**Background**

A foundation runs robotics workshops in schools and lends out its own robots. It needs a small wheeled teaching robot as a self-assembly kit. Pupils build it, program it, and make it follow a line on the floor and steer round obstacles. Between courses the foundation's staff take the robots apart, repair them and pay for the spares. It must be a cheap product.

**Goals**

- 200 kits a year.
- Follow black tape 20 mm wide on a light floor.
- Detect obstacles from 5 cm to 2 m, straight ahead and at least 80 degrees to either side.
- Drive at 40 mm/s or more and climb a 5 degree ramp.
- Move by commanded distances in steps of 1 mm or finer, without speed calibration.
- Give an audible signal.
- Run for 3 hours at an average of 3 W, from 4.8 V nominal.
- Let a pupil change the cells without tools.

**Constraints**

- At most 170 mm long, 120 mm wide and 140 mm high, with wiring and moving parts; at most 500 g with cells.
- It takes the AA cells that schools already charge, and the Uno-type controller that the lessons use: 68.6 x 53.4 mm, front holes 27.9 mm apart, USB type B.
- Children's handling must break nothing: 50 N down on top, a 50 N shove at the front, 15 N sideways on a wheel rim, 10 N on the distance sensor, 10 N along the floor on any other floor contact, 10 N upward on the USB plug, and 20 N upward on the battery housing.
- Indoor use on classroom floors.
- Pupils assemble it with a screwdriver and pliers, without solder or glue. Electronics are hobby modules that can be bought singly.
- The maker is a small 3D-printing workshop with filament printers. It has no budget for moulds and no machine tools.

**Design reasoning**

Directions: x to the robot's left, y rearward from the axle, z up from the floor.

## Moving a known distance on a cheap drive

**1. Load case.** I allow 450 g, or 4.4 N. On a 5 degree ramp the slope takes 4.4 × sin 5° = 0.38 N. A sliding rear support with 40% of the weight and friction of 0.3 takes 0.53 N. Together that is 0.9 N, or 0.015 N m a wheel at a radius of 32.5 mm.

**2. Two driven wheels and a fixed skid.** Four driven wheels need two more motors and scrub in every turn. A swivel castor kicks the heading when it reverses and collects lint. A skid 56 mm behind the axle has no moving part. Its price is the drag above.

**3. Geared steppers, 28BYJ-48.** A DC gearmotor is faster, but needs an encoder to cover a known distance. The stepper gives 0.034 N m at low step rates, about twice the need. With 32 steps a turn, a 1:64 gear and a 65 mm tyre, one step is 204 / 2,048 = 0.1 mm. At 15 rpm the robot makes 51 mm/s. The gearbox's plain bush is the only wheel bearing.

## Seeing to both sides with one sensor

**4. One ultrasonic module on a micro servo.** Three fixed modules need eight more jumpers and see in only three directions. The head weighs about 16 g at 25 mm from its axis, so its inertia is 1 × 10⁻⁵ kg m². Reaching 600 deg/s in 0.1 s takes 0.001 N m; the servo is rated at 0.06 and stalls at 0.18.

**5. The controller sits back to clear the head.** At 90 degrees the 55 mm sensor frame reaches 27.5 mm behind the pan axis, and the shield's edge lies 30.5 mm behind it. The 3.0 mm left also covers a horn fitted half a spline tooth (8.6 degrees) off.

**6. Two infrared line sensors** look down through the base, 10.4 mm apart and 15.5 mm above the floor, within their 25 mm range. A push of 50 N on the roof, 24 mm ahead of the axle, noses the robot over. Without a foot the base's front edge would land with them only 1.5 mm up, and the deck, which bends about 2 mm there under 21 N, would use up most of that. A front foot, 64 mm ahead of the axle and 14 mm above the floor, lands first, at a tilt of 12 degrees, while they are still 5 mm up. Tilted so, the push acts 29 mm ahead of the wheels' contact, and the foot takes 50 × 29 / 64 = 23 N. It clears the 5 degree ramp by 8 mm.

## Fitting four cells into 170 mm

**7. Cells two by two, behind the body.** The holder is 29.6 mm high and the base clears the floor by 24 mm, so it can't hang below. On top it would cover the shield's pins. Four cells abreast add about 30 mm to the tail, and 160 mm becomes 190 mm. Two by two fits, and puts weight on the skid.

**8. Four NiMH cells, no regulator.** 4 × 1.2 V = 4.8 V, and 9.6 Wh / 3 W = 3.2 h. The peak is about 1.3 A, so a resettable 1.6 A fuse in the holder and a 3 A rocker switch suffice.

## A printed chassis that survives children

**9. Filament printing throughout.** 200 kits a year don't pay for moulds. Base, body and hub inserts are PETG, because each stepper gives off up to 4.8 V × 0.2 A, about 1 W, beside them. The rest is PLA.

**10. Base with its bumper in one piece.** The deck is 2.4 mm thick. A shove of 50 N acts 19.6 mm above it: 980 N mm on a wall 67.6 x 2.6 mm is about 13 MPa, before the gusset and three ribs help. At 69 mm ahead of the axle the bumper would stand about 6 mm behind a turned head, which reaches 74.6 mm and would take the shove first. So it stands at 82 mm. The 7.4 mm between them also cover its lean under the shove, about 4 mm: 980 × 40 / (2,000 × 110) × 19.6 = 3.5 mm from the deck and 0.6 mm from the wall.

**11. Body as a bridge.** It stands over two ULN2003 driver boards and carries motors, servo, buzzer and controller. Motors enter from below through U-shaped openings. The roof is 2.8 mm thick. Its narrow place is the 9 mm strip ahead of the left wire slot: 25 N × 10.5 mm / 11.8 mm³ = 22 MPa.

**12. Wheels on separate hub inserts.** The insert is the piece that wears or fits badly, so it comes in two grips, 2.8 and 2.7 mm, and the wheel stays the same. An O-ring is the tyre. A 15 N knock on the rim's edge, at a radius of 31.5 mm, puts 473 N mm on the shaft, about 71 MPa across its flats.

**13. The battery box also braces its neighbours.** It slides along two dovetail rails, hooks under the body's roof, grips the controller's rear corners and shuts the buzzer in. One screw holds both it and an arm of the skid.

## Wiring that pupils can follow

**14. A sensor shield and 24 plug-on jumpers.** Every channel has its own signal, supply and ground pins. Jumpers leave through roof slots and side slits. The ranging module's four wires arch freely over the head, so that it can turn. A cable tie anchors the supply leads to the box.

**15. All drives hang on the battery side of the shield's SEL link.** With the link pulled, USB feeds only the controller.

## Making

- Base: flat on its underside, bumper upright.
- Body: roof on the bed, so that the walls widen upward without support.
- Battery box: on its rear wall, so that the latch bends along the layers.
- Skid and front foot: flat top on the bed.
- Sensor frame: upright on its foot, solid.
- Wheels: on the flat inner face, for a round rim.
- Hub inserts: head on the bed, solid, in fine layers.
- Bought: modules, motors, servo, buzzer, switch with spade terminals, cell holder, cells, cable tie, O-rings, jumpers, 21 M3 screws with nuts and one M2 screw.

## Assembly and service

1. Screw line sensors, drivers and front foot to the base; plug in the modules' jumpers.
2. Fit the body with nuts, controller, motors, servo and buzzer.
3. Plug the motors into the drivers, thread the wires and screw the body down at the front.
4. Fit the skid with the body's rear screw. Crimp the spade terminals to the holder's leads. Fit nut, switch, leads and tie to the battery box, slide it in and screw it.
5. Slide in the filled holder from the left.
6. Push on the wheels, then the head with its module, and screw the head to the servo.
7. Plug in the shield, screw the supply leads into its terminal, then plug in the servo and the jumpers.

To change cells, bend the latch aside and push the holder out to the left with a thumb in the rear window. The box stays put. Every printed piece can be replaced with a screwdriver and pliers.

## Check against the brief

| Target | Verdict |
|---|---|
| 170 x 120 x 140 mm | Met as drawn, but not shown with all the wiring: 160 mm from bumper to tail, with the head turning inside it, about 107 over the side jumpers, about 123 over the wire arch; the spare length of the jumpers, motor leads and servo lead isn't drawn, and a place for it, or shorter leads, must be settled |
| 500 g | Not shown: 450 g is an estimate. The bought units make 293 g, which leaves 207 g for prints, screws and wires; these must be summed and weighed, and the prints lightened if they exceed it |
| 40 mm/s, 5 degree ramp | To be tested: 40 mm/s takes 11.8 rpm, and the ramp 0.015 N m of the 0.034, but a stepper's torque falls with speed; what it gives at 11.8 rpm and 4.6 V must be measured |
| 1 mm steps | Met in one direction: 0.1 mm, without wheel slip; the gears' play on reversing is to be tested |
| Obstacles 5 cm to 2 m, 80 degrees | Met on paper: module rated 2 to 400 cm, 90 degrees each way; its range on 4.6 V instead of 5 V and false echoes from the jumper loops beside the head are to be tested |
| 20 mm tape | To be tested; each sensor has a trimmer |
| Audible signal | Met: piezo buzzer |
| 3 h at 3 W, 4.8 V | Not shown: 3.2 h with new, full 2 Ah cells is only 7% over, and worn cells give less; 3 h takes 1.9 Ah, so the schools' cells must be measured |
| Cells without tools | Met |
| Uno controller, AA cells | Met: 68.6 x 53.4 mm, front holes 27.9 mm apart, USB type B; cell bays of 14.6 mm |
| Screwdriver and pliers, no solder or glue | Met but for the fuse: a cell holder with one fitted must be found on sale singly, or a fuse drawn that crimps into the lead |
| 50 N on top | To be tested: under a push 24 mm ahead of the axle the robot noses over onto its front foot, with the line sensors still 5 mm up; the strength of the foot and of the deck above it, the 22 MPa in the roof and pushes elsewhere are to be tested |
| 50 N at the front | To be tested; about 13 MPa in the bumper, which stands 7.4 mm ahead of a turned head and leans back about 4 mm |
| 15 N on a rim | To be tested; the gearbox bush is the doubt |
| 10 N on the distance sensor | To be tested: 10 N × 22 mm = 0.22 N m exceeds the servo's stall torque, so the head is forced round, and needs a joint that slips first or gears proved to bear it; the frame's grooves overlap the module's board by only 0.5 mm a side, so its window must narrow |
| 10 N on skid, front foot and USB, 20 N on the box | To be tested |
| Cheap product, 200 a year | Not costed: parts, print hours and spares must be priced, and the foundation asked for its limit |

Leaving out the regulator has its price. Alkaline cells give 6.4 V and are forbidden, and even NiMH cells straight off the charger give about 5.7 V to 5 V modules. The controller's chip works to 5.5 V, and its absolute limit is 6 V. So this stays open: a device that holds the rail under 5.5 V must be chosen before release, and isn't in the model yet. The rail sags when the servo starts, so distances are read with the head at rest. The SEL link must be pulled before USB is plugged in, and a pupil can forget it. The port then charges cells that stand below its 5 V, even part-used alkaline ones, which can burst; fuller cells drive current back into the port, and the rocker no longer stops the drives. So safety at the USB port is missed: before release the link must be built into a printed cap that shuts the USB socket until it is pulled. The cap's room among the wires, and a hold on the link that is firmer than its pins', have to be worked out. The model doesn't have this cap yet.

design.py (build123d, millimetres) builds the pieces and their assembly, and ends with product, the parts list, where each made piece names the folder of its shop programs. Its other words: bodies: what moves as one, the first standing still; joins: how the copies of a body hold; joints: a tree, each at 0 in the pose drawn; holds_by: the pair that keeps a setting, or hand, or load; flexible: thin and springy; rolls: how it runs on the floor; cables: drawn only; order: each copy with the way it comes from, and how far; show: about six seconds of the product at work; along: threaded on before the wire is fixed; in_place: wound, tied or threaded where it sits; yearly: how many are made in a year; spec: the ratings, loads, sizes and flows of such a product; drives: what moves each axis. Part 1 of 3:

FILE: design.py
"""A printed teaching robot: two stepper-driven wheels, a tail skid and a panning ranging head.

The axle lies along x at y = 0. The robot faces -y, so its own left is +x.
"""

import math

from build123d import *


ON = (Align.CENTER, Align.CENTER, Align.MIN)
SIDES = (1, -1)  # left, right
PRESS = 0.08  # interference of a pressed seat
GRIP = 0.02  # interference of a contact on its pin
PUSH = 0.2  # play a side where printed pieces are pushed together
SLIDE = 0.3  # play a side where a bought part slides into a printed one
LEAD_IN = 0.4  # chamfer at mouths and on the print bed
LAYER = 0.2
CATCH_GAP = 0.6  # slit round a catch
PIP_D, PIP_TIP_D, PIP_H = 1.8, 1, 0.6  # stud on a catch that clicks into a 2 mm hole
RIB_R = 0.6  # crush ribs and retaining bumps

# ---- Fasteners: ISO 7045 M3 x 10, at the motors M3 x 6, in ISO 4032 nuts, in the roof ISO 4035; ISO 7045 M2 x 6 in the servo
SCREW_D, SCREW_L, SCREW_HEAD_D, SCREW_HEAD_H = 3, 10, 5.6, 2.4
HORN_SCREW_D, HORN_SCREW_L, HORN_SCREW_HEAD_D, HORN_SCREW_HEAD_H = 2, 6, 4, 1.6
MOTOR_SCREW_L, TIP_ROOM = 6, 0.8
SCREW_HOLE, HORN_SCREW_HOLE = 3.4, 2.4
BOARD_HOLE = 3.2
NUT_AF, NUT_H = 5.5, 2.4
NUT_SLOT_W, NUT_SLOT_H = 5.7, 2.6
NUT_SLOT_PAST = 3.5  # from the screw's axis to the slot's blind end
NUT_FLOOR = 3  # plastic between the base and a nut above it
THIN_NUT_H, THIN_SLOT_H = 1.5, 2
NUT_BUMP, NUT_BUMP_AT = 0.25, 2.4  # two bumps narrow a slot behind its nut: how far they stand out, and lie from the screw

# ---- Boards and 2.54 mm headers
PCB = 1.6
PITCH = 2.54
PIN, PIN_L = 0.64, 6
TAIL_L = 1.5  # clipped leads under a board
PLUG_W, PLUG_L, PLUG_BORE = 2.5, 14, 1.6
PLUG_RELIEF, PLUG_RELIEF_Z = 0.25, (4, 9)  # the latch's window in a plug's side
WIRE_D, MOTOR_WIRE_D = 1.3, 1

# ---- Wheel, with an O-ring as tyre
TYRE_D, TYRE_CORD = 65, 3.5
TRACK = 95
AXLE_Z = TYRE_D / 2
RIM_D, RIM_BORE, RIM_W = 63, 54.4, 6.8
GROOVE_FLANK = 54  # degrees from the axis
SPOKES, SPOKE_W, WINDOW_D, WINDOW_R = 4, 8, 48, 2.5
HUB_D, HUB_W, CONE_W, WEB_T = 12, 7.4, 5.8, 2
SPOKE_ANGLES = (17, 33)
INSERT_AF, HEX_RIB_L = 8.6, 2  # hexagon that drives the wheel, and four ribs that centre it
INSERT_PLAY = 0.1  # across the hexagon and across the shaft
INSERT_GRIPS = (2.8, 2.7)  # between the two ribs on the shaft's flats, in the kit's two sizes; the first is fitted
INSERT_HEAD_D, INSERT_HEAD_H, INSERT_CROWN = 11.6, 1, 0.6
TONGUE_W, TONGUE_T, TONGUE_SLIT = 3.4, 0.9, 0.4  # two catches behind the wheel
TONGUE_SINK, TONGUE_FOOT = 0.4, 0.2  # a catch bends across the layers, so it is rooted deep in the head, on a chamfered foot
BARB, BARB_L, BARB_PLAY = 0.3, 1.2, 0.3

# ---- Geared stepper 28BYJ-48
CAN_D, CAN_H, SHAFT_OFFSET = 28, 19, 8
EAR_PITCH, EAR_W, EAR_T, EAR_HOLE = 35, 7, 0.8, 4.2
BOSS_D, BOSS_H = 9, 1.5
SHAFT_D, SHAFT_L, SHAFT_IN, FLATS, FLATS_L = 5, 10, 5.5, 3, 6
COVER_W, COVER_OUT, COVER_L, COVER_SET_BACK = 14.6, 17, 17.5, 0.5
GEAR_PIN_R, GEAR_PLATE_D, GEAR_PLATE_SEAM = 9, 26.4, 0.3
MOTOR_LEAD_BACK, MOTOR_LEAD_PITCH = 15, 1.2  # the leads leave the cover's outer face this far behind the ears

# ---- Base and bumper
BASE_Z, BASE_T, BASE_BEVEL = 24, 2.4, 0.8
DECK_Z = BASE_Z + BASE_T
NOSE_Y, NOSE_X = -82, 33.8  # ahead of the turned head, which reaches y = -74.6
WING_X, WAIST_X, WAIST_Y = 50, 40.5, 37
REAR_WING_Y = 39.5
TAIL_X, TAIL_Y, TAIL_R = 43, 78, 3  # the tail stands out behind the switch
RAIL_Y, RAIL_H, RAIL_PLAY = (42, 72), 2, 0.3  # dovetail rails that hold the battery box down
BUMPER_H, BUMPER_T, BUMPER_SHOULDER, BUMPER_TOP_X = 26, 2.6, 22, 28.4
BUMPER_CHIN, BUMPER_GUSSET = 1.6, 2.4
BUMPER_MITRE = 2  # a bead can't run out to a knife edge
BUMPER_RIBS, BUMPER_RIB_PITCH, BUMPER_RIB = 3, 20, (2.4, 8, 18)  # width, depth, height
RECESS_X, RECESS_TOP, RECESS_PITCH, RECESS_H, RECESS_DEPTH = -11, 24.6, 7.6, 6.8, 0.9
RECESS_LENGTHS = (22, 15.5, 7)
SEAT_H, SEAT_D = 2.2, 6.4  # bosses under the boards
SEAT_Z = DECK_Z + SEAT_H

# ---- Skid
SKID_Y, SKID_W, SKID_R = 56, 18, 2.5
SKID_SECTIONS = ((0, 2.2, 1), (3, 9.6, 2), (14, SKID_W, SKID_R))  # height, width, corner radius
SKID_ARM_W, SKID_ARM_T, SKID_PAD_T, SKID_PAD_D = 10, 4, 1.6, 6.4  # two arms under the base's rear screws

# ---- Front foot: lands before the line sensors when the robot noses over, yet clears the ramp
FRONT_FOOT_Y, FRONT_FOOT_Z, FRONT_FOOT_D, FRONT_FOOT_R, FRONT_FOOT_PAD = -64, 14, 12, 1, 4

# ---- Body; heights count from the deck
BODY_X, BODY_H, BODY_FRONT, BODY_CORNER = 38.2, 34.2, -39, 0.8
BODY_REAR = 37
ROOF_T, WALL_T = 2.8, 3.2
ROOF_Z = DECK_Z + BODY_H
BAND_T, BAND_LOW, BAND_HIGH, BAND_RUN_OUT = 6, 9.9, 17, 23.8  # the wall thickens round the motor nuts
FOOT_X, FOOT_H = 26, 4.8
MOTOR_H = AXLE_Z + SHAFT_OFFSET - DECK_Z
MOTOR_NUT_X = 34
SLITS, SLIT_PITCH, SLIT_W, SLIT_L, SLIT_LEAN = 3, 6.6, 3.2, 13, 22
SLIT_Y, SLIT_H = -32.2, 24.6
LEG_W, LEG_FRONT = 12, 29.6  # rear leg
BODY_SCREWS = ((33.5, -33), (-33.5, -33), (0, 33.3))
PEGS, PEG_D, PEG_H = ((30, 31), (-30, 31)), 3.2, 2.4  # they locate the body's rear feet on the base
ROOF_SLOTS = ((29, -20, 9, 20), (28, 20, 9, 14))  # x, y, width, length
LEAD_WINDOW_X, LEAD_WINDOW = 21.3, (8, 9.2)  # room over each motor for its leads to turn in
ROOF_SKIN, NUT_LEDGE, NUT_LEDGE_WALL, NUT_RUN, NUT_MOUTH = 1.2, 1, 1.4, 4, 7  # slots for the controller's nuts
NOSE_W, NOSE_FRONT, NOSE_LOW, NOSE_BLEND, NOSE_BACK_T = 35.6, -47.2, 17.6, 4.4, 2
EAR_LIP, EAR_LEDGE, EAR_RAMP = 1, 0.9, 3
EAR_CATCH_L, EAR_CATCH_NOSE = 10, 1.6  # from the pip to the catch's root and to its end
EAR_PLAY, EAR_PIP_REACH, EAR_PIP_LAND = 0.2, 0.8, 0.9  # the land is two beads wide
SPARE_HOLE_X, SPARE_HOLE_H, SPARE_NUT_Y = 15.1, 23.2, -43.4  # for the owner's own printed parts
BUZZER_Y, BUZZER_H, BUZZER_SEAT_L, BUZZER_CHEEK, SOUND_HOLE = 28, 24.6, 17, 1.6, 6

# ---- Micro servo MG90S; heights count from the underside of its ears
SERVO_L, SERVO_W, SERVO_UP, SERVO_DOWN = 22.8, 12.2, 3.9, 19.1
SERVO_EARS, SERVO_EAR_T, SERVO_EAR_PITCH, SERVO_EAR_HOLE = 32.3, 2.6, 27.8, 2
SERVO_OFFSET = 5.4  # output from the middle of the case
COLLAR_D, COLLAR_H, IDLER_D = 11.8, 5.5, 5.6
SPLINE_D, SPLINE_H, SPLINE_TEETH, SPLINE_IN = 4.8, 3.2, 21, 2
SERVO_LEAD_H, SPLINE_THREAD_L = 4, 4.8
HORN_HUB_D, HORN_H, HORN_ARM_T, HORN_REACH, HORN_TIP_D, HORN_WEB = 7.2, 4, 1.4, 15, 3.8, 1.2
HORN_HOLES, HORN_HOLE_PITCH, HORN_HOLES_Y = 5, 2, -9
SERVO_Z = ROOF_Z - EAR_LIP - SERVO_EAR_T - EAR_PLAY
PAN_X, PAN_Y, PAN_RANGE = -SERVO_OFFSET, NOSE_FRONT + SERVO_W / 2, 90
SPLINE_TOP = SERVO_UP + COLLAR_H + SPLINE_H
HEAD_Z = SERVO_Z + SPLINE_TOP + HORN_WEB - HORN_H

# ---- Sensor frame and ranging module HC-SR04
FRAME_W, FRAME_H, FRAME_T, FRAME_AHEAD = 55, 25, 5, 12
FRAME_WINDOW, FRAME_BAR = 44, 5
FRAME_LIP, GROOVE_PLAY = 1.6, 0.1
FRAME_FOOT_W, FRAME_FOOT_H = 12, 5.4
FINGER_ROOT, FINGER_T, FINGER_END, GUARD_X, GUARD_T = 7, 1.4, 4, 25, 3  # catch behind the board, and the bar that guards it
RANGER_L, RANGER_H, RANGER_HOLE, RANGER_HOLES = 45, 20, 2, (41.4, 17)
CAN_PITCH, TRANSDUCER_D, TRANSDUCER_H, TRANSDUCER_MOUTH = 26, 16, 11, 12.8
MESH_DEPTH, MESH_T, MESH_PITCH, MESH_HOLE = 0.8, 0.2, 1, 0.7
CRYSTAL, CRYSTAL_Y = (10.2, 3.8, 3.4), -7.4
CONE_D, CONE_H, CAN_FLOOR = 8, 6, 2
RANGER_CHIP, RANGER_CHIP_PITCH = (3.9, 8.7, 1.5), 14
RANGER_PIN_Y, RANGER_PLUG_Y, RANGER_PIN_BACK = 8.7, 11.8, 3.2

# ---- Line sensor TCRT5000; x counts from its optical pair
LINE_X, LINE_Y = 5.2, -46.3
LINE_L, LINE_W, LINE_TIP = 31, 14, 4.4
LINE_HOLE_X, LINE_TRIMMER_X, LINE_CHIP_X, LINE_PLUG_X = 9.5, 17.6, 2.5, 24.8
OPTIC, OPTIC_DROP, OPTIC_LENS_D, OPTIC_LENS_H = (5.4, 10.2, 3.8), 7.2, 3, 2.1
OPTIC_LENS_PITCH, OPTIC_LEG_PITCH, OPTIC_CLIP_W = 4, 5.5, 2.4
TRIMMER, COMPARATOR = (6.6, 6.8, 4.4), (3.9, 4.9, 1.5)
LINE_CHEEK_T, LINE_SEAT_L = 1.2, 9

# ---- Driver board ULN2003
DRIVER_L, DRIVER_W, DRIVER_HOLES = 35, 32, (29.5, 26.5)
DRIVER_Y = (13, -21.5)  # the rear board serves the left motor
DRIVER_IN_X, DRIVER_CHIP_X, DRIVER_SOCKET_X, DRIVER_LED_X, DRIVER_POWER_Y = 14.5, 6.4, -2.5, -9, 13.5
DRIVER_RESISTOR_X, DRIVER_LED_PITCH = -14, 4
DIP_SOCKET, DIP_CHIP, LED_D, LED_H, RESISTOR = (9.8, 20.3, 4), (6.4, 19.2, 7.4), 3, 5, (3.2, 1.6, 0.6)
XH_SOCKET, XH_PLUG, XH_FLOOR, XH_PITCH = (5.8, 14.9, 7), (4.2, 13.3, 7.8), 2, 2.5

# ---- Controller in the Uno's outline, and its shield; y counts from the two front holes
UNO_X, UNO_Y = -7.7, -9  # how far back it lies: enough for the head's whole swing with its horn half a spline tooth off
UNO_W, UNO_FRONT, UNO_REAR, UNO_TAILS = 53.4, -2.5, 66.1, 2.4
UNO_HOLES = ((-19.1, 0), (8.8, 0), (-24.2, 52.1), (24, 50.8))
UNO_ROWS = ((24.1, 2.6, 8), (24.1, 24.4, 10), (-24.1, 2.6, 6), (-24.1, 20.4, 8))  # x, first y, ways
SOCKET_H = 8.5
UNO_TONGUE = (-21.6, 11.2)
ICSP_AT, UNO_FILTER_AT, UNO_FILTER = (1.2, 1.3), (16, 5), (3.2, 2, 1.8)
UNO_CHIPS = (((-9, 18), (7, 7, 1.2)), ((9, 46), (10, 3.9, 1.5)), ((-7, 58), (6.5, 3.5, 1.6)))  # processor, USB bridge, regulator
UNO_CRYSTAL_AT, UNO_CAPACITORS, CAPACITOR_D, CAPACITOR_H = (0, 36), ((-17.5, 41), (-17.5, 48)), 6.3, 5.4
USB_AT, USB, JACK_AT, JACK = (11.4, 64.3), (12, 16, 10.8), (-18.9, 61.9), (9, 12.4, 10.8)
UNO_Z = ROOF_Z + UNO_TAILS
SHIELD_Z = UNO_Z + PCB + SOCKET_H + PITCH
SHIELD_FRONT, SHIELD_REAR = -1.6, 55.4
DIGITAL_X, DIGITAL_Y, ANALOG_X, ANALOG_Y = 4.4, 2.6, -7.8, 38.7  # signal pins of rows 0 and A0
BOX_HEADERS = ((17, 10, 15.2, 3), (17, 30.5, 25.4, 7))  # x, y, length, pins a row
BOX_HEADER_W, BOX_HEADER_H, BOX_HEADER_WALL = 8.8, 8.9, 1.2
HEADER_RIB, HEADER_RIB_PITCH = (0.3, 0.8, 8), 9.5
HEADER_WINDOW, HEADER_PANEL, HEADER_RECESS = (3.2, 4.4), (5.6, 3.4), 0.3  # recesses in a box header's end and side
SERIAL_ROWS, RADIO_ROW, RESET_AT, SEL_AT = ((-11, 14.6), (-6, 14.6)), (-9, 2.6), (-19, 14), (-6, 51)
TERMINAL_AT, TERMINAL, TERMINAL_PITCH, TERMINAL_ENTRY_H = (-16, 51), (10, 7.6, 10), 5, 3

# ---- Battery box, cell holder, switch, fuse and buzzer
CELL_D, CELL_L, CELL_CAP_D, CELL_CAP_H, CELL_BAY_D = 14.3, 50.3, 5.1, 1.2, 14.6  # IEC R6
HOLDER, HOLDER_END, CELL_PITCH = (58, 31.6, 29.6), 1.5, (15.2, 15.2)
CONTACT_T, CONTACT_D, SPRING_WIRE = 0.5, 9, 0.6
CELL_SHIFT = HOLDER[0] / 2 - HOLDER_END - CONTACT_T - CELL_L  # a cell's minus end, from the holder's middle
BOX_T = 1.6  # the switch snaps into panels of 0.8 to 2
BOX_FLOOR, BOX_FLANGE = 2.2, 1.8
BOX_NOSE, BOX_LIP = 3, 2.4  # two sloping lips guide the holder past the body's rear
BOX_FRONT = BODY_REAR + PUSH
BOX_DEPTH, BOX_ROOM_H = HOLDER[1] + 2 * SLIDE, HOLDER[2] + 2 * SLIDE
BOX_REAR, BOX_H = BOX_FRONT + BOX_NOSE + BOX_DEPTH + BOX_T, BOX_FLOOR + BOX_ROOM_H + BOX_T
HOLDER_X, HOLDER_H = BODY_X - BOX_T - SLIDE - HOLDER[0] / 2, BOX_FLOOR + HOLDER[2] / 2
BAY_X, BOX_SCREW_Y, BOX_BOSS_H, STOP_RIB = -30.8, 52, 8.4, (1.6, 3)
LATCH_L, LATCH_W, LATCH_BARB, LATCH_LAND, LATCH_RAMP = 30, 9, 2, 1, 4
THUMB_X, THUMB_WINDOW = -8, (20, 14, 5)
CLIP_L, CLIP_REACH, CLIP_WALL = 10, 1.5, 2.4  # grooves for the controller's rear corners
TIE_X, TIE_Y, LEAD_SLOT_Y, LEAD_SLOT = -29, 61, 67.5, (5, 7, 1.5)
SWITCH_RIM, SWITCH_CUT, SWITCH_DEPTH, SWITCH_TILT = (15, 10.5, 1.5), (13.5, 8.5), 10.5, 11
TAB, TAB_X = (0.8, 2.8, 6), (0, 5)
SPADE, SPADE_BARREL_D, SPADE_BARREL_L = (1.8, 3.8, 6.4), 2.4, 5
BUZZER_D, BUZZER_L, BUZZER_PINS, BUZZER_RIB_L = 12.2, 6.5, 5, 3
BUZZER_BACK = BUZZER_CHEEK + BUZZER_L - BODY_X
RIGHT_LUG, LEFT_LUG, LEFT_LUG_X = (29, 26.6, 38.8), (32, 28.8, 37.6), (8, 33)  # nose's y, underside's height, heel's y
FUSE, FUSE_GAP = (1.5, 5, 10), 2  # the chip, and the break in the strap that it bridges
TIE_LOOP, TIE_W, TIE_T, TIE_HEAD = (4, BOX_T + WIRE_D), 2.5, 1, (3.6, 4.7, 4.4)


def block(x, y, z, mode=Mode.ADD):
    """A box between the limits x, y and z, in the part being built."""
    with Locations((sum(x) / 2, sum(y) / 2, sum(z) / 2)):
        Box(abs(x[1] - x[0]), abs(y[1] - y[0]), abs(z[1] - z[0]), mode=mode)


def both_sides(half):
    """The outline that its right half and that half's mirror image make, counter-clockwise."""
    return [*half, *[(-x, y) for x, y in reversed(half)]]


def row(count, pitch=PITCH):
    """Evenly spaced places about 0."""
    return [(k - (count - 1) / 2) * pitch for k in range(count)]


def pins(places, z, length):
    """Square header pins that stand on z, in the part being built."""
    with Locations(*[(x, y, z) for x, y in places]):
        Box(PIN, PIN, length, align=ON)


def bridge_steps(at, hole, span):
    """Cuts a slot and a square, one layer each, into the ceiling at, so that the printer can bridge round a hole in it."""
    with Locations(at):
        Box(span, hole, LAYER, align=ON, mode=Mode.SUBTRACT)
        Box(hole, hole, 2 * LAYER, align=ON, mode=Mode.SUBTRACT)


def driver_screws():
    return [(s * DRIVER_HOLES[0] / 2, y + t * DRIVER_HOLES[1] / 2) for y in DRIVER_Y for s in SIDES for t in SIDES]


def line_screws():
    return [(s * (LINE_X + LINE_HOLE_X), LINE_Y) for s in SIDES]


def skid_screws():
    """The body's rear screw and the battery box's."""
    return [BODY_SCREWS[2], (BAY_X, BOX_SCREW_Y)]


def controller_screws():
    return [(UNO_X + x, UNO_Y + y) for x, y in UNO_HOLES[:2]]


def nut_bumps(at, height):
    """Two bumps that keep a nut in a slot whose mouth lies toward the -x of at, in the part being built."""
    with Locations(at):
        with Locations(*[(-NUT_BUMP_AT, s * (NUT_SLOT_W / 2 - NUT_BUMP + RIB_R)) for s in SIDES]):
            Cylinder(RIB_R, height, align=ON)


# ======================================================== Printed pieces


def make_base():
    """Deck plate with the bumper. Origin under the axle's middle, on the underside."""
    wing_front = NOSE_Y + WING_X - NOSE_X
    half = [(NOSE_X, NOSE_Y), (WING_X, wing_front), (WING_X, -WAIST_Y), (WAIST_X, -WAIST_Y), (WAIST_X, WAIST_Y), (WING_X, WAIST_Y),
            (WING_X, REAR_WING_Y), (TAIL_X, REAR_WING_Y + WING_X - TAIL_X), (TAIL_X, TAIL_Y)]
    with BuildSketch() as plan:
        Polygon(*both_sides(half), align=None)
        fillet(plan.vertices().group_by(Axis.Y)[-1], TAIL_R)
    with BuildPart() as base:
        extrude(plan.sketch, amount=BASE_T)
        chamfer(base.edges().group_by(Axis.Z)[0], BASE_BEVEL)
        # bumper: its ends are mitred like the wings, and blunt at the back
        for back, out in ((0, 0), (BUMPER_MITRE, BUMPER_MITRE), (BUMPER_T, BUMPER_MITRE)):
            with BuildSketch(Plane.XZ.offset(-NOSE_Y - back)):
                Polygon(*both_sides([(NOSE_X + out, BASE_T), (NOSE_X + out, BUMPER_SHOULDER), (BUMPER_TOP_X + out, BUMPER_H)]), align=None)
        loft(ruled=True)
        # a gusset runs along the bumper's back and round its ends
        with BuildSketch(Plane.XY.offset(BASE_T)):
            with Locations((0, NOSE_Y)):
                Rectangle(2 * (NOSE_X + BUMPER_MITRE + BUMPER_GUSSET), 2 * (BUMPER_T + BUMPER_GUSSET))
        gusset = extrude(amount=BUMPER_GUSSET, taper=45, mode=Mode.PRIVATE)
        add(gusset & extrude(plan.sketch, amount=BUMPER_H, mode=Mode.PRIVATE))
        inner = BUMPER_T
        rib_w, rib_depth, rib_h = BUMPER_RIB
        for x in row(BUMPER_RIBS, BUMPER_RIB_PITCH):
            with BuildSketch(Plane.YZ.offset(x)):
                Polygon((NOSE_Y + inner, BASE_T), (NOSE_Y + inner + rib_depth, BASE_T), (NOSE_Y + inner, BASE_T + rib_h), align=None)
            extrude(amount=rib_w / 2, both=True)
        with BuildSketch(Plane.YZ):
            Polygon((NOSE_Y, 0), (NOSE_Y + BUMPER_CHIN, 0), (NOSE_Y, BUMPER_CHIN), align=None)
        extrude(amount=WING_X, both=True, mode=Mode.SUBTRACT)
        for k, length in enumerate(RECESS_LENGTHS):
            with BuildSketch(Plane.XZ.offset(-NOSE_Y)):
                with Locations((RECESS_X, RECESS_TOP - k * RECESS_PITCH)):
                    Rectangle(length, RECESS_H, align=(Align.MIN, Align.MAX))
            extrude(amount=-RECESS_DEPTH, taper=45, mode=Mode.SUBTRACT)
        with Locations(*[(x, y, BASE_T) for x, y in PEGS]):
            Cylinder(PEG_D / 2, PEG_H, align=ON)
        chamfer([e for e in base.edges().filter_by(GeomType.CIRCLE) if e.center().Z > BASE_T + PEG_H / 2], LEAD_IN)
        # the battery box slides in under two dovetail rails, which flare at their mouths
        root = BODY_X + BOX_FLOOR + RAIL_PLAY
        for s in SIDES:
            for y, flare in ((RAIL_Y[0], 0), (RAIL_Y[1] - RAIL_H, 0), (RAIL_Y[1], 2 * LEAD_IN)):
                foot, lip = root + flare, root + flare - RAIL_H + LAYER
                with BuildSketch(Plane.XZ.offset(-y)):
                    Polygon(*[(s * x, BASE_T + z) for x, z in ((foot, 0), (TAIL_X, 0), (TAIL_X, RAIL_H), (lip, RAIL_H), (lip, RAIL_H - LAYER))][::s], align=None)
            loft(ruled=True)
        # seats of the drivers, and of the line sensors with cheeks that clock them
        with Locations(*[(x, y, BASE_T) for x, y in driver_screws()]):
            Cylinder(SEAT_D / 2, SEAT_H, align=ON)
        with Locations(*[(x, y, BASE_T) for x, y in line_screws()]):
            Box(LINE_SEAT_L, LINE_W + 2 * (SLIDE + LINE_CHEEK_T), SEAT_H + PCB, align=ON)
            with Locations((0, 0, SEAT_H)):
                Box(LINE_SEAT_L, LINE_W + 2 * SLIDE, PCB, align=ON, mode=Mode.SUBTRACT)
        with BuildSketch():
            with Locations(*[(s * LINE_X, LINE_Y) for s in SIDES]):
                RectangleRounded(OPTIC[0] + 1.2, OPTIC[1] + 1.2, 0.8)
            with Locations(*driver_screws(), *line_screws(), *BODY_SCREWS[:2], *skid_screws(), (0, FRONT_FOOT_Y)):
                Circle(SCREW_HOLE / 2)
        extrude(amount=BASE_T + SEAT_H, mode=Mode.SUBTRACT)
        mouths = [e for e in base.edges().filter_by(GeomType.CIRCLE).group_by(Axis.Z)[0] if abs(e.radius - SCREW_HOLE / 2) < 0.01]
        chamfer(mouths, 0.3)
    return base.part


def make_body():
    """Bridge that carries motors, servo, buzzer and controller. Origin on the deck, under the axle's middle."""
    ceiling = BODY_H - ROOF_T
    ear_h = SERVO_Z - DECK_Z
    pocket_back = NOSE_FRONT + SERVO_W
    with BuildPart() as body:
        with BuildSketch(Plane.XZ.offset(-BODY_FRONT)):
            Rectangle(2 * BODY_X, BODY_H, align=(Align.CENTER, Align.MIN))
            Polygon(*both_sides([(FOOT_X, 0), (FOOT_X, FOOT_H), (BODY_X - BAND_T, BAND_LOW), (BODY_X - BAND_T, BAND_HIGH),
                                 (BODY_X - WALL_T, BAND_RUN_OUT), (BODY_X - WALL_T, ceiling)]), align=None, mode=Mode.SUBTRACT)
        extrude(amount=BODY_FRONT - BODY_REAR)
        fillet(body.edges().group_by(Axis.Y)[0].filter_by(Axis.Z).filter_by(lambda e: abs(e.center().X) > BODY_X - 1), BODY_CORNER)
        # nose that holds the servo, blended into the front
        with BuildSketch(Plane.XY.offset(NOSE_LOW)):
            with Locations((0, NOSE_FRONT)):
                Rectangle(NOSE_W, SERVO_W + NOSE_BACK_T, align=(Align.CENTER, Align.MIN))
            with Locations((0, BODY_FRONT - NOSE_BLEND)):
                Rectangle(NOSE_W + 2 * NOSE_BLEND, NOSE_BLEND + NOSE_BACK_T, align=(Align.CENTER, Align.MIN))
            with Locations(*[(s * (NOSE_W / 2 + NOSE_BLEND), BODY_FRONT - NOSE_BLEND) for s in SIDES]):
                Circle(NOSE_BLEND, mode=Mode.SUBTRACT)
        extrude(amount=BODY_H - NOSE_LOW)
        block((-LEG_W / 2, LEG_W / 2), (LEG_FRONT, BODY_REAR), (0, ceiling))
        block((-BODY_X, BUZZER_BACK), (BODY_REAR - BUZZER_SEAT_L, BODY_REAR), (BAND_HIGH, ceiling))
        chamfer(body.edges().group_by(Axis.Z)[-1].filter_by(Axis.Y).filter_by(lambda e: abs(e.center().X) > BODY_X - 1), LEAD_IN)
        # servo pocket: the ears lie on ledges, under two lips
        case, tip = (SERVO_L - PRESS) / 2, SERVO_EARS / 2 + SLIDE
        with BuildSketch(Plane.XZ.offset(-NOSE_FRONT)):
            Polygon(*both_sides([(case, NOSE_LOW), (case, ear_h - EAR_RAMP), (tip - EAR_LEDGE, ear_h), (tip, ear_h), (tip, BODY_H - EAR_LIP),
                                 (case, BODY_H - EAR_LIP), (case, BODY_H)]), align=None)
        extrude(amount=-SERVO_W, mode=Mode.SUBTRACT)
        chamfer([e for e in body.edges().group_by(Axis.Y)[0].filter_by(Axis.Z) if abs(abs(e.center().X) - case) < 0.01 and e.length > EAR_LIP + 1], 0.3)
        # the rear part of each lip is a catch; its pip, ramped in front and square behind, clicks into the ear's hole
        end, root, lip, drop = PAN_Y - EAR_CATCH_NOSE, PAN_Y + EAR_CATCH_L, BODY_H - EAR_LIP, EAR_PLAY + EAR_PIP_REACH
        for s in SIDES:
            block((s * (case - CATCH_GAP), s * tip), (pocket_back, root), (ceiling, BODY_H), Mode.SUBTRACT)
            block((s * case, s * tip), (end - CATCH_GAP, pocket_back), (lip, BODY_H), Mode.SUBTRACT)
            block((s * case, s * (tip - CATCH_GAP)), (end, root), (lip, BODY_H))
            with Locations((s * SERVO_EAR_PITCH / 2, PAN_Y, lip - drop)):
                Cylinder(PIP_D / 2, drop, align=ON)
            with BuildSketch(Plane.YZ.offset(s * SERVO_EAR_PITCH / 2)):
                Polygon((PAN_Y - PIP_D / 2, lip - EAR_PLAY), (PAN_Y - PIP_D / 2, lip - drop), (PAN_Y + PIP_D / 2 - EAR_PIP_LAND, lip - drop), align=None)
            extrude(amount=PIP_D / 2, both=True, mode=Mode.SUBTRACT)
        with Locations(*[Location((s * SPARE_HOLE_X, pocket_back, SPARE_HOLE_H), (90, 0, 0)) for s in SIDES]):
            Cylinder(SCREW_HOLE / 2, 3 * SERVO_W, mode=Mode.SUBTRACT)
        for s in SIDES:
            block((s * (SPARE_HOLE_X - NUT_AF / 2), s * (NOSE_W / 2 + NOSE_BLEND)), (SPARE_NUT_Y - NUT_SLOT_H / 2, SPARE_NUT_Y + NUT_SLOT_H / 2),
                  (SPARE_HOLE_H - NUT_SLOT_W / 2, SPARE_HOLE_H + NUT_SLOT_W / 2), Mode.SUBTRACT)
        # side walls: motor opening, notch for its wire cover, screw holes, wire slits
        with BuildSketch(Plane.YZ, mode=Mode.PRIVATE) as side:
            with Locations((0, MOTOR_H)):
                Circle(CAN_D / 2 + SLIDE)
                Rectangle(CAN_D + 2 * SLIDE, MOTOR_H + 1, align=(Align.CENTER, Align.MAX))
                Rectangle(COVER_W + 2 * SLIDE, ceiling - MOTOR_H, align=(Align.CENTER, Align.MIN))
                with GridLocations(EAR_PITCH, 0, 2, 1):
                    Circle(SCREW_HOLE / 2)
            chamfer(side.vertices().group_by(Axis.Y)[-1], BODY_CORNER)
            with Locations(*[(SLIT_Y + k * SLIT_PITCH, SLIT_H) for k in range(SLITS)]):
                SlotOverall(SLIT_L, SLIT_W, rotation=90 - SLIT_LEAN)
        for s in SIDES:
            extrude(Pos(s * FOOT_X) * side.sketch, amount=BODY_X - FOOT_X, dir=(s, 0, 0), mode=Mode.SUBTRACT)
            with Locations(Plane((s * BODY_X, 0, MOTOR_H), z_dir=(-s, 0, 0))):
                Cone(CAN_D / 2 + SLIDE + 0.3, CAN_D / 2 - 0.3, SLIDE + 0.6, align=ON, mode=Mode.SUBTRACT)
        # slots for the motor nuts open in the walls' ends
        for s in SIDES:
            for end, way in ((BODY_FRONT, -1), (BODY_REAR, 1)):
                block((s * MOTOR_NUT_X, s * (MOTOR_NUT_X + NUT_SLOT_H)), (end, way * EAR_PITCH / 2), (MOTOR_H - NUT_SLOT_W / 2, MOTOR_H + NUT_SLOT_W / 2), Mode.SUBTRACT)
            with BuildSketch(Plane.YZ.offset(s * MOTOR_NUT_X)):
                with Locations((0, MOTOR_H)):
                    with GridLocations(EAR_PITCH, 0, 2, 1):
                        RegularPolygon(NUT_SLOT_W / 2, 6, major_radius=False)
            extrude(amount=s * NUT_SLOT_H, mode=Mode.SUBTRACT)
        # holes and nut slots for the three screws from the base
        with Locations(*BODY_SCREWS):
            Cylinder(SCREW_HOLE / 2, SCREW_L - BASE_T + TIP_ROOM, align=ON, mode=Mode.SUBTRACT)
        nut_z = (NUT_FLOOR, NUT_FLOOR + NUT_SLOT_H)
        for x, y in BODY_SCREWS[:2]:
            block((math.copysign(FOOT_X, x), x + math.copysign(NUT_SLOT_PAST, x)), (y - NUT_SLOT_W / 2, y + NUT_SLOT_W / 2), nut_z, Mode.SUBTRACT)
        block((-NUT_SLOT_W / 2, NUT_SLOT_W / 2), (LEG_FRONT, BODY_REAR), nut_z, Mode.SUBTRACT)
        for (x, y), turn in zip(BODY_SCREWS, (90, 90, 0)):
            bridge_steps(Location((x, y, NUT_FLOOR), (180, 0, turn)), SCREW_HOLE + 0.1, NUT_SLOT_W)
        with Locations(*PEGS):
            Cylinder(PEG_D / 2 + PUSH, PEG_H + LEAD_IN, align=ON, mode=Mode.SUBTRACT)
        chamfer(body.edges().filter_by(GeomType.CIRCLE).group_by(Axis.Z)[0], 0.3)
        # buzzer seat, entered from inside, with a sound hole in its floor and three crush ribs at its far end
        with Locations(Plane((BUZZER_BACK, BUZZER_Y, BUZZER_H), x_dir=(0, 0, 1), z_dir=(-1, 0, 0))):
            Cylinder(BUZZER_D / 2 + PUSH, BUZZER_L, align=ON, mode=Mode.SUBTRACT)
            Cylinder(SOUND_HOLE / 2, BUZZER_L + BUZZER_CHEEK, align=ON, mode=Mode.SUBTRACT)
            Cone(BUZZER_D / 2 + PUSH + LEAD_IN, BUZZER_D / 2 - LEAD_IN, PUSH + 2 * LEAD_IN, align=ON, mode=Mode.SUBTRACT)
            with Locations((0, 0, BUZZER_L - BUZZER_RIB_L)):
                with PolarLocations((BUZZER_D - PRESS) / 2 + RIB_R, 3):
                    Cylinder(RIB_R, BUZZER_RIB_L, align=ON)
        # each nut of the controller enters the ceiling ahead of its screw, and slides back onto two ledges, past two bumps
        half, top = NUT_SLOT_W / 2, BODY_H - ROOF_SKIN
        low = top - THIN_SLOT_H
        for x, y in controller_screws():
            block((x - half - NUT_LEDGE_WALL, x + half + NUT_LEDGE_WALL), (y - NUT_RUN, -COVER_W / 2 - SLIDE), (low - NUT_LEDGE, ceiling))
            with BuildSketch(Plane.XZ.offset(-y - NUT_SLOT_PAST)):
                with Locations((x, 0)):
                    Polygon(*both_sides([(half - NUT_LEDGE, low - NUT_LEDGE), (half, low), (half, top)]), align=None)
            extrude(amount=NUT_SLOT_PAST + NUT_RUN + NUT_MOUTH, mode=Mode.SUBTRACT)
            nut_bumps(Location((x, y, low), (0, 0, 90)), THIN_SLOT_H)
        # roof: the controller's holes, which pinch the threads and so lock the screws; jumper slots; windows for the motors' leads
        with BuildSketch(Plane.XY.offset(ceiling)):
            with Locations(*controller_screws()):
                Circle(SCREW_D / 2)
            for x, y, width, length in ROOF_SLOTS:
                with Locations((x, y)):
                    RectangleRounded(width, length, 2)
            with GridLocations(2 * LEAD_WINDOW_X, 0, 2, 1):
                RectangleRounded(*LEAD_WINDOW, 2)
        extrude(amount=ROOF_T, mode=Mode.SUBTRACT)
    return body.part


def make_battery_box():
    """It stays on the robot; the cell holder slides out of its left end. Origin as the body's."""
    inside, front, rear, top = BODY_X - BOX_T, BOX_FRONT + BOX_T, BOX_REAR - BOX_T, BOX_H - BOX_T
    stop_x, latch_x = HOLDER_X - HOLDER[0] / 2 - SLIDE, HOLDER_X + HOLDER[0] / 2 + SLIDE
    with BuildPart() as box:
        # the floor's edges are a dovetail for the base's rails
        with BuildSketch(Plane.XZ.offset(-BOX_FRONT)) as section:
            Polygon(*both_sides([(BODY_X + BOX_FLANGE, 0), (BODY_X + BOX_FLANGE, BOX_FLOOR - BOX_FLANGE), (BODY_X, BOX_FLOOR), (BODY_X, BOX_H)]), align=None)
            chamfer(section.vertices().group_by(Axis.Y)[-1], LEAD_IN)
        extrude(amount=BOX_FRONT - BOX_REAR)
        chamfer(box.faces().sort_by(Axis.Y)[-1].edges().filter_by(Axis.X), LEAD_IN)
        # room for the holder, open to the left, and bay for the switch and the leads' slack; the body closes the front of both
        with BuildSketch(Plane.YZ.offset(stop_x)) as room:
            with Locations((front, BOX_FLOOR)):
                Rectangle(rear - front, BOX_ROOM_H, align=Align.MIN)
            chamfer(room.vertices().group_by(Axis.X)[0], BOX_LIP)
            with Locations((BOX_FRONT, BOX_FLOOR + BOX_LIP)):
                Rectangle(BOX_T, BOX_ROOM_H - 2 * BOX_LIP, align=Align.MIN)
        extrude(amount=BODY_X - stop_x, mode=Mode.SUBTRACT)
        chamfer([e for e in box.edges().filter_by(Axis.Y) if e.center().X > BODY_X - 0.1 and abs(e.center().Z - top) < 0.1], LEAD_IN)
        block((-inside, stop_x), (BOX_FRONT, rear), (BOX_FLOOR, top), Mode.SUBTRACT)
        for z in (BOX_FLOOR, top - STOP_RIB[1]):
            block((stop_x - STOP_RIB[0], stop_x), (BOX_FRONT, rear), (z, z + STOP_RIB[1]))
        # rear wall: switch opening, a window for the thumb that pushes the holder out, and the latch that keeps it in
        with BuildSketch(Plane.XZ.offset(-BOX_REAR)):
            with Locations((BAY_X, HOLDER_H)):
                Rectangle(SWITCH_CUT[1], SWITCH_CUT[0] + 0.2)
            with Locations((THUMB_X, HOLDER_H)):
                RectangleRounded(*THUMB_WINDOW)
            with Locations(*[(latch_x, HOLDER_H + s * (LATCH_W + CATCH_GAP) / 2) for s in SIDES]):
                SlotOverall(2 * LATCH_L, CATCH_GAP)
        extrude(amount=BOX_T, mode=Mode.SUBTRACT)
        tip = latch_x + LATCH_LAND + LATCH_RAMP
        with BuildSketch(Plane.XY.offset(HOLDER_H)):
            Polygon((latch_x, BOX_REAR), (latch_x, rear - LATCH_BARB), (latch_x + LATCH_LAND, rear - LATCH_BARB), (tip, rear), (tip, BOX_REAR), align=None)
        extrude(amount=LATCH_W / 2, both=True)
        # boss for the nut, which is pushed in from outside, past two bumps
        boss_front, boss_rear = BOX_SCREW_Y - NUT_SLOT_W / 2 - BOX_T, BOX_SCREW_Y + NUT_SLOT_W / 2 + BOX_T
        with BuildSketch(Plane.YZ.offset(-inside)):
            Polygon((boss_front, BOX_FLOOR), (boss_rear + BOX_BOSS_H - BOX_FLOOR, BOX_FLOOR), (boss_rear, BOX_BOSS_H), (boss_front, BOX_BOSS_H), align=None)
        extrude(amount=inside + BAY_X + NUT_SLOT_PAST + BOX_T)
        block((-BODY_X, BAY_X + NUT_SLOT_PAST), (BOX_SCREW_Y - NUT_SLOT_W / 2, BOX_SCREW_Y + NUT_SLOT_W / 2), (NUT_FLOOR, NUT_FLOOR + NUT_SLOT_H), Mode.SUBTRACT)
        nut_bumps(Pos(BAY_X, BOX_SCREW_Y, NUT_FLOOR), NUT_SLOT_H)
        with Locations((BAY_X, BOX_SCREW_Y)):
            Cylinder(SCREW_HOLE / 2, SCREW_L - SKID_PAD_T - BASE_T + TIP_ROOM, align=ON, mode=Mode.SUBTRACT)
        # two lugs reach under the body's roof and hold the top down; the right one stands behind the buzzer, above its plugs
        lug_top = BODY_H - ROOF_T - PUSH
        for (start, stop), nose, low, heel in (((BUZZER_BACK + LEAD_IN, stop_x), *RIGHT_LUG), (LEFT_LUG_X, *LEFT_LUG)):
            with BuildSketch(Plane.YZ.offset(start)):
                Polygon((nose, low), (heel, low), (heel + top - low, top), (BOX_FRONT, top), (BOX_FRONT, lug_top), (nose + 1, lug_top), (nose, lug_top - 1), align=None)
            extrude(amount=stop - start)
        # two grooved ribs carry the controller's rear corners, and hold them against a pull on the USB plug or the shield
        edge, seat = UNO_Y + UNO_REAR, UNO_Z - DECK_Z
        mouth, end, roof = edge - CLIP_L, edge + SLIDE, seat + PCB + PUSH
        for s in SIDES:
            inner, wall = UNO_X + s * (UNO_W / 2 - CLIP_REACH), UNO_X + s * (UNO_W / 2 + PUSH)
            with BuildSketch(Plane.YZ.offset(inner)):
                Polygon((mouth, BOX_H), (rear, BOX_H), (end + CLIP_WALL, roof + CLIP_WALL), (mouth, roof + CLIP_WALL), align=None)
            extrude(amount=wall - inner + s * CLIP_WALL)
            with BuildSketch(Plane.YZ.offset(inner)):
                Polygon((mouth, seat - LEAD_IN), (mouth + 1, seat), (end, seat), (end, roof), (mouth + 1, roof), (mouth, roof + LEAD_IN), align=None)
            extrude(amount=wall - inner, mode=Mode.SUBTRACT)
        # top: two slits for the tie, and at the rear the slot for the leads, above and clear of the rocker
        with BuildSketch(Plane.XY.offset(top)):
            with Locations(*[(TIE_X + s * (TIE_LOOP[0] + TIE_T + SLIDE) / 2, TIE_Y) for s in SIDES]):
                Rectangle(TIE_T + SLIDE, TIE_W + 2 * SLIDE)
            with Locations((TIE_X, LEAD_SLOT_Y)):
                RectangleRounded(*LEAD_SLOT)
        extrude(amount=BOX_T, mode=Mode.SUBTRACT)
    return box.part


def make_wheel():
    """Origin on the axis, in the flat inner face."""
    rim, root, mid = RIM_D / 2, TYRE_D / 2 - TYRE_CORD, RIM_W / 2
    flank = math.radians(GROOVE_FLANK)
    floor = TYRE_CORD / 2 * math.tan(flank / 2)  # half widths of a groove that touches the cord three times
    mouth = floor + (rim - root) / math.tan(flank)
    with BuildPart() as wheel:
        with BuildSketch(Plane.XZ):
            Polygon((0, 0), (rim - 0.3, 0), (rim, 0.3), (rim, mid - mouth), (root, mid - floor), (root, mid + floor), (rim, mid + mouth),
                    (rim, RIM_W - 0.3), (rim - 0.3, RIM_W), (RIM_BORE / 2 + LEAD_IN, RIM_W), (RIM_BORE / 2, RIM_W - LEAD_IN), (RIM_BORE / 2, WEB_T),
                    (WINDOW_D / 2 + 1, WEB_T), (HUB_D / 2, CONE_W), (HUB_D / 2, HUB_W), (0, HUB_W), align=None)
        revolve(axis=Axis.Z)
        with BuildSketch() as windows:
            Circle(WINDOW_D / 2)
            with PolarLocations(0, SPOKES):
                Rectangle(WINDOW_D, SPOKE_W, align=(Align.MIN, Align.CENTER), mode=Mode.SUBTRACT)
            fillet(windows.vertices(), WINDOW_R)
            RegularPolygon(INSERT_AF / 2, 6, major_radius=False)
        extrude(amount=HUB_W, mode=Mode.SUBTRACT)
        chamfer(wheel.faces().sort_by(Axis.Z)[-1].inner_wires()[0].edges(), 0.3)
    return wheel.part


def make_hub_insert(grip=INSERT_GRIPS[0]):
    """Holds the wheel between its head and two barbs. Origin on the axis, in the end that meets the shaft's shoulder."""
    shank = (TRACK - RIM_W) / 2 + HUB_W - (BODY_X + EAR_T + SHAFT_L - FLATS_L)
    flat, catch, depth = INSERT_AF / 2, shank - HUB_W - BARB_PLAY, FLATS_L + TIP_ROOM
    with BuildPart() as insert:
        with BuildSketch():
            RegularPolygon(flat - INSERT_PLAY / 2, 6, major_radius=False)
        extrude(amount=shank)
        with Locations((0, 0, shank)):
            Cylinder(INSERT_HEAD_D / 2, INSERT_HEAD_H, align=ON)
        chamfer(insert.edges().group_by(Axis.Z)[-1], INSERT_CROWN)
        with Locations((0, 0, shank - HEX_RIB_L)):
            with PolarLocations(flat + PRESS / 2 - RIB_R, 6, start_angle=30):
                Cylinder(RIB_R, HEX_RIB_L, align=ON)
        # blind bore for the 28BYJ-48 shaft, 5 mm with flats 2.9 to 3 apart; a crush rib bears on each flat
        with BuildSketch():
            Circle((SHAFT_D + INSERT_PLAY) / 2)
            Rectangle(2 * SHAFT_D, FLATS + INSERT_PLAY, mode=Mode.INTERSECT)
        extrude(amount=depth, mode=Mode.SUBTRACT)
        chamfer(insert.faces().sort_by(Axis.Z)[0].edges(), 0.3)
        with Locations(*[(0, s * (grip / 2 + RIB_R), 1) for s in SIDES]):
            Cylinder(RIB_R, depth - 1, align=ON)
            Cone(RIB_R / 2, RIB_R, LEAD_IN, align=(Align.CENTER, Align.CENTER, Align.MAX))
        room, face, back, root = TONGUE_W / 2 + TONGUE_SLIT, flat - 0.1, flat - 0.1 - TONGUE_T, shank + TONGUE_SINK
        for s in SIDES:
            block((-room, room), (s * (back - CATCH_GAP), s * (flat + CATCH_GAP)), (0, shank), Mode.SUBTRACT)
            block((-room, room), (s * (back - CATCH_GAP), s * (face + TONGUE_SLIT)), (shank, root), Mode.SUBTRACT)
        with BuildSketch(Plane.YZ):
            Polygon((back, catch - BARB_L), (face, catch - BARB_L), (flat + BARB, catch - 2 * LAYER), (flat + BARB, catch), (face, catch),
                    (face, root - TONGUE_FOOT), (face + TONGUE_FOOT, root), (back - TONGUE_FOOT, root), (back, root - TONGUE_FOOT), align=None)
            mirror(about=Plane.YZ)
        extrude(amount=TONGUE_W / 2, both=True)
    return insert.part


def make_skid():
    """Bears flat on the base's underside. Origin at the tip."""
    screws = [(x, y - SKID_Y) for x, y in skid_screws()]
    with BuildPart() as skid:
        for z, width, radius in (*SKID_SECTIONS, (BASE_Z, SKID_W, SKID_R)):
            with BuildSketch(Plane.XY.offset(z)):
                RectangleRounded(width, width, radius)
        loft(ruled=True)
        with BuildSketch(Plane.XY.offset(BASE_Z)):
            for screw in screws:
                SlotCenterPoint(Vector(*screw) / 2, screw, SKID_ARM_W)
        extrude(amount=-SKID_ARM_T)
        with Locations(*[Location((x, y, BASE_Z - SKID_ARM_T), (180, 0, 0)) for x, y in screws]):
            CounterBoreHole(SCREW_HOLE / 2, SKID_PAD_D / 2, SKID_ARM_T - SKID_PAD_T)
        chamfer(skid.faces().sort_by(Axis.Z)[-1].outer_wire().edges(), LEAD_IN)
    return skid.part


def make_front_foot():
    """Bears flat on the base's underside. Origin on the axis, in the lower end."""
    height = BASE_Z - FRONT_FOOT_Z
    with BuildPart() as foot:
        Cylinder(FRONT_FOOT_D / 2, height, align=ON)
        fillet(foot.edges().group_by(Axis.Z)[0], FRONT_FOOT_R)
        chamfer(foot.edges().group_by(Axis.Z)[-1], LEAD_IN)
        Cylinder(SKID_PAD_D / 2, height - FRONT_FOOT_PAD, align=ON, mode=Mode.SUBTRACT)
        Cylinder(SCREW_HOLE / 2, height, align=ON, mode=Mode.SUBTRACT)
    return foot.part


def horn_outline(grow=0.0):
    """The horn from above, its arm toward -y."""
    hub, tip = HORN_HUB_D / 2 + grow, HORN_TIP_D / 2 + grow
    end = HORN_TIP_D / 2 - HORN_REACH
    with BuildSketch(mode=Mode.PRIVATE) as outline:
        Circle(hub)
        Polygon(*both_sides([(tip, end), (hub - 1, 0)]), align=None)
        with Locations((0, end)):
            Circle(tip)
    return outline.sketch


def make_sensor_frame():
    """Origin on the pan axis, in the underside."""
    front = -FRAME_AHEAD - FRAME_T
    with BuildPart() as frame:
        with BuildSketch(Plane.XZ.offset(FRAME_AHEAD)):
            Rectangle(FRAME_W, FRAME_H, align=(Align.CENTER, Align.MIN))
            with Locations((0, FRAME_BAR)):
                Rectangle(FRAME_WINDOW, FRAME_H, align=(Align.CENTER, Align.MIN), mode=Mode.SUBTRACT)
        extrude(amount=FRAME_T)
        chamfer(frame.edges().filter_by(Axis.Z).filter_by(lambda e: abs(e.center().X) > FRAME_W / 2 - 1), LEAD_IN)
        # foot that reaches back to the servo
        with BuildSketch():
            Circle(FRAME_FOOT_W / 2)
            Rectangle(FRAME_FOOT_W, FRAME_AHEAD, align=(Align.CENTER, Align.MAX))
        extrude(amount=FRAME_FOOT_H)
        # the HC-SR04 board, 45 x 20 x 1.6, slides into two grooves
        groove, groove_x = (front + FRAME_LIP - GROOVE_PLAY, front + FRAME_LIP + PCB + GROOVE_PLAY), RANGER_L / 2 + GROOVE_PLAY
        block((-groove_x, groove_x), groove, (FRAME_BAR, FRAME_H), Mode.SUBTRACT)
        chamfer([e for e in frame.edges().group_by(Axis.Z)[-1].filter_by(Axis.X) if groove[0] - 0.1 < e.center().Y < groove[1] + 0.1], 0.3)
        # a finger in a slot of the bar clicks into the board's lower left hole; the slot's sides limit its travel
        pip_x, pip_z = RANGER_HOLES[0] / 2, FRAME_BAR + (RANGER_H - RANGER_HOLES[1]) / 2
        end, top, finger = pip_x + RANGER_HOLE / 2, pip_z + RANGER_HOLE / 2, (groove[1] - GROOVE_PLAY, groove[1] - GROOVE_PLAY + FINGER_T)
        block((FRAME_FOOT_W / 2, GUARD_X), (-FRAME_AHEAD, GUARD_T - FRAME_AHEAD), (0, FRAME_BAR))
        block((FINGER_ROOT, groove_x), (finger[0] - CATCH_GAP, finger[1] + CATCH_GAP), (0, top + CATCH_GAP), Mode.SUBTRACT)
        block((FINGER_ROOT, end), finger, (0, FRAME_BAR))
        block((end - FINGER_END, end), finger, (FRAME_BAR, top))
        with Locations(Location((pip_x, finger[0], pip_z), (90, 0, 0))):
            Cone(PIP_D / 2, PIP_TIP_D / 2, PIP_H, align=ON)
        extrude(horn_outline(-PRESS / 2), amount=HORN_H, mode=Mode.SUBTRACT)
        chamfer(frame.faces().sort_by(Axis.Z)[0].inner_wires().sort_by(Axis.X)[0].edges(), 0.3)
        Cylinder(HORN_SCREW_HOLE / 2, FRAME_H, align=ON, mode=Mode.SUBTRACT)
        bridge_steps(Pos(0, 0, HORN_H), HORN_SCREW_HOLE + 0.1, HORN_HUB_D)
    return frame.part


# ======================================================== Bought: fasteners, tyre, plugs


def pan_screw(d, length, head_d, head_h):
    with BuildPart() as screw:
        Cylinder(head_d / 2, head_h, align=ON)
        fillet(screw.edges().group_by(Axis.Z)[-1], head_h / 2)
        Cylinder(d / 2, length, align=(Align.CENTER, Align.CENTER, Align.MAX))
        chamfer(screw.edges().group_by(Axis.Z)[0], d / 10)
        with BuildSketch(Plane.XY.offset(head_h)):
            Rectangle(d, d / 4)
            Rectangle(d / 4, d)
        extrude(amount=-head_h / 2, mode=Mode.SUBTRACT)
    return screw.part


def make_screw():
    return pan_screw(SCREW_D, SCREW_L, SCREW_HEAD_D, SCREW_HEAD_H)


def make_motor_screw():
    return pan_screw(SCREW_D, MOTOR_SCREW_L, SCREW_HEAD_D, SCREW_HEAD_H)


def make_horn_screw():
    return pan_screw(HORN_SCREW_D, HORN_SCREW_L, HORN_SCREW_HEAD_D, HORN_SCREW_HEAD_H)


def hexagon_nut(height):
    with BuildPart() as nut:
        with BuildSketch():
            RegularPolygon(NUT_AF / 2, 6, major_radius=False)
            Circle(SCREW_D / 2, mode=Mode.SUBTRACT)
        extrude(amount=height)
    return nut.part


def make_nut():
    return hexagon_nut(NUT_H)


def make_thin_nut():
    return hexagon_nut(THIN_NUT_H)


def make_tyre():
    """A 55 x 3.5 O-ring as it sits, stretched 5% into the groove."""
    with BuildPart() as tyre:
        Torus((TYRE_D - TYRE_CORD) / 2, TYRE_CORD / 2)
    return tyre.part


def female_plug(ways):
    """Stands on the header's bar; each wire ends on the tip of its pin."""
    with BuildPart() as plug:
        Box(PLUG_W + (ways - 1) * PITCH, PLUG_W, PLUG_L, align=ON)
        with GridLocations(PITCH, 0, ways, 1):
            Box(PIN - GRIP, PIN - GRIP, PIN_L, align=ON, mode=Mode.SUBTRACT)
            with Locations((0, 0, PIN_L)):
                Box(PLUG_BORE, PLUG_BORE, PLUG_L, align=ON, mode=Mode.SUBTRACT)
        side = -(PLUG_W + (ways - 1) * PITCH) / 2
        block((side, side + PLUG_RELIEF), (-PLUG_W, PLUG_W), PLUG_RELIEF_Z, Mode.SUBTRACT)
    return plug.part


def make_jumper_plug():
    return female_plug(1)


def make_servo_plug():
    return female_plug(3)

def make_motor_plug():
    with BuildPart() as plug:
        Box(*XH_PLUG, align=ON)
        with GridLocations(0, XH_PITCH, 1, 5):
            Box(PIN - GRIP, PIN - GRIP, XH_SOCKET[2] - XH_FLOOR, align=ON, mode=Mode.SUBTRACT)
            with Locations((0, 0, XH_SOCKET[2] - XH_FLOOR)):
                Box(PLUG_BORE, PLUG_BORE, XH_PLUG[2], align=ON, mode=Mode.SUBTRACT)
    return plug.part


# ======================================================== Bought: geared stepper (ears' face on z = 0, shaft along z)


def make_stepper_motor():
    with BuildPart() as motor:
        with Locations((0, -SHAFT_OFFSET, -CAN_H)):
            Cylinder(CAN_D / 2, CAN_H, align=ON)
        fillet(motor.edges().group_by(Axis.Z)[0], 0.8)
        with BuildSketch():  # seam round the staked gear plate
            with Locations((0, -SHAFT_OFFSET)):
                Circle(GEAR_PLATE_D / 2 + GEAR_PLATE_SEAM)
                Circle(GEAR_PLATE_D / 2, mode=Mode.SUBTRACT)
        extrude(amount=-GEAR_PLATE_SEAM, mode=Mode.SUBTRACT)
        with BuildSketch(Plane.XY.offset(-EAR_T)):
            with Locations((0, -SHAFT_OFFSET)):
                SlotOverall(EAR_PITCH + EAR_W, EAR_W)
                with GridLocations(EAR_PITCH, 0, 2, 1):
                    Circle(EAR_HOLE / 2, mode=Mode.SUBTRACT)
        extrude(amount=EAR_T)
        Cylinder(BOSS_D / 2, BOSS_H, align=ON)
        with Locations((0, 0, -SHAFT_IN - 0.1)):
            Cylinder(SHAFT_D / 2 + 0.05, SHAFT_L, align=ON, mode=Mode.SUBTRACT)  # plain bush
        with Locations((0, -SHAFT_OFFSET)):
            with PolarLocations(GEAR_PIN_R, 4, start_angle=10, angular_range=-266):
                Hole(0.6, 0.3)  # ends of the gear pins
    return motor.part


def make_stepper_cover():
    with BuildPart() as cover:
        block((-COVER_W / 2, COVER_W / 2), (-SHAFT_OFFSET - COVER_OUT, -SHAFT_OFFSET), (-COVER_SET_BACK - COVER_L, -COVER_SET_BACK))
        fillet(cover.edges().filter_by(Axis.Z), 1)
        with Locations((0, -SHAFT_OFFSET, -CAN_H)):
            Cylinder(CAN_D / 2, CAN_H, align=ON, mode=Mode.SUBTRACT)
    return cover.part


def make_stepper_shaft():
    with BuildPart() as shaft:
        with Locations((0, 0, -SHAFT_IN)):
            Cylinder(SHAFT_D / 2, SHAFT_IN + SHAFT_L, align=ON)
        for s in SIDES:
            block((-SHAFT_D, SHAFT_D), (s * FLATS / 2, s * SHAFT_D), (SHAFT_L - FLATS_L, SHAFT_L), Mode.SUBTRACT)
    return shaft.part


# ======================================================== Bought: servo (output along z, underside of the ears on z = 0)


def make_servo_case():
    with BuildPart() as case:
        with BuildSketch(Plane.XY.offset(-SERVO_DOWN)):
            with Locations((SERVO_OFFSET, 0)):
                RectangleRounded(SERVO_L, SERVO_W, 0.6)
        extrude(amount=SERVO_DOWN + SERVO_UP)
        with BuildSketch():
            with Locations((SERVO_OFFSET, 0)):
                RectangleRounded(SERVO_EARS, SERVO_W, 0.6)
                with GridLocations(SERVO_EAR_PITCH, 0, 2, 1):
                    Circle(SERVO_EAR_HOLE / 2, mode=Mode.SUBTRACT)
        extrude(amount=SERVO_EAR_T)
        with BuildSketch(Plane.XY.offset(SERVO_UP)):
            Circle(COLLAR_D / 2)
            with Locations((IDLER_D, 0)):
                Circle(IDLER_D / 2)
        extrude(amount=COLLAR_H)
        with Locations((0, 0, SERVO_UP + COLLAR_H - SPLINE_IN)):
            Cylinder(SPLINE_D / 2 + 0.05, SPLINE_IN, align=ON, mode=Mode.SUBTRACT)  # output bush
    return case.part


def spline():
    """The 21-tooth spline of a micro servo, 4.8 over its teeth."""
    with BuildSketch(mode=Mode.PRIVATE) as teeth:
        Polygon(*[Vector(SPLINE_D / 2 - 0.25 * (k % 2), 0).rotate(Axis.Z, k * 180 / SPLINE_TEETH) for k in range(2 * SPLINE_TEETH)], align=None)
    return teeth.sketch


def make_servo_output():
    collar_top = SERVO_UP + COLLAR_H
    with BuildPart() as output:
        with Locations((0, 0, collar_top - SPLINE_IN + 0.1)):
            Cylinder(SPLINE_D / 2, SPLINE_IN, align=ON)
        extrude(Pos(0, 0, collar_top) * spline(), amount=SPLINE_H)
        with Locations((0, 0, SPLINE_TOP)):
            Hole(HORN_SCREW_D / 2, SPLINE_THREAD_L)
    return output.part


def make_servo_horn():
    """Origin on the axis, in the hub's lower end."""
    with BuildPart() as horn:
        Cylinder(HORN_HUB_D / 2, HORN_H, align=ON)
        extrude(Pos(0, 0, HORN_H - HORN_ARM_T) * horn_outline(), amount=HORN_ARM_T)
        extrude(spline(), amount=HORN_H - HORN_WEB, mode=Mode.SUBTRACT)
        Cylinder(HORN_SCREW_D / 2 + 0.1, HORN_H, align=ON, mode=Mode.SUBTRACT)
        with Locations(*[(0, HORN_HOLES_Y + y, 0) for y in row(HORN_HOLES, HORN_HOLE_PITCH)]):
            Cylinder(0.5, HORN_H, align=ON, mode=Mode.SUBTRACT)
    return horn.part


# ======================================================== Bought: ranging module (board's back on z = 0, sound along z, pins toward y)


def make_ranger_board():
    with BuildPart() as board:
        with BuildSketch():
            Rectangle(RANGER_L, RANGER_H)
            with GridLocations(*RANGER_HOLES, 2, 2):
                Circle(RANGER_HOLE / 2, mode=Mode.SUBTRACT)
        extrude(amount=PCB)
    return board.part
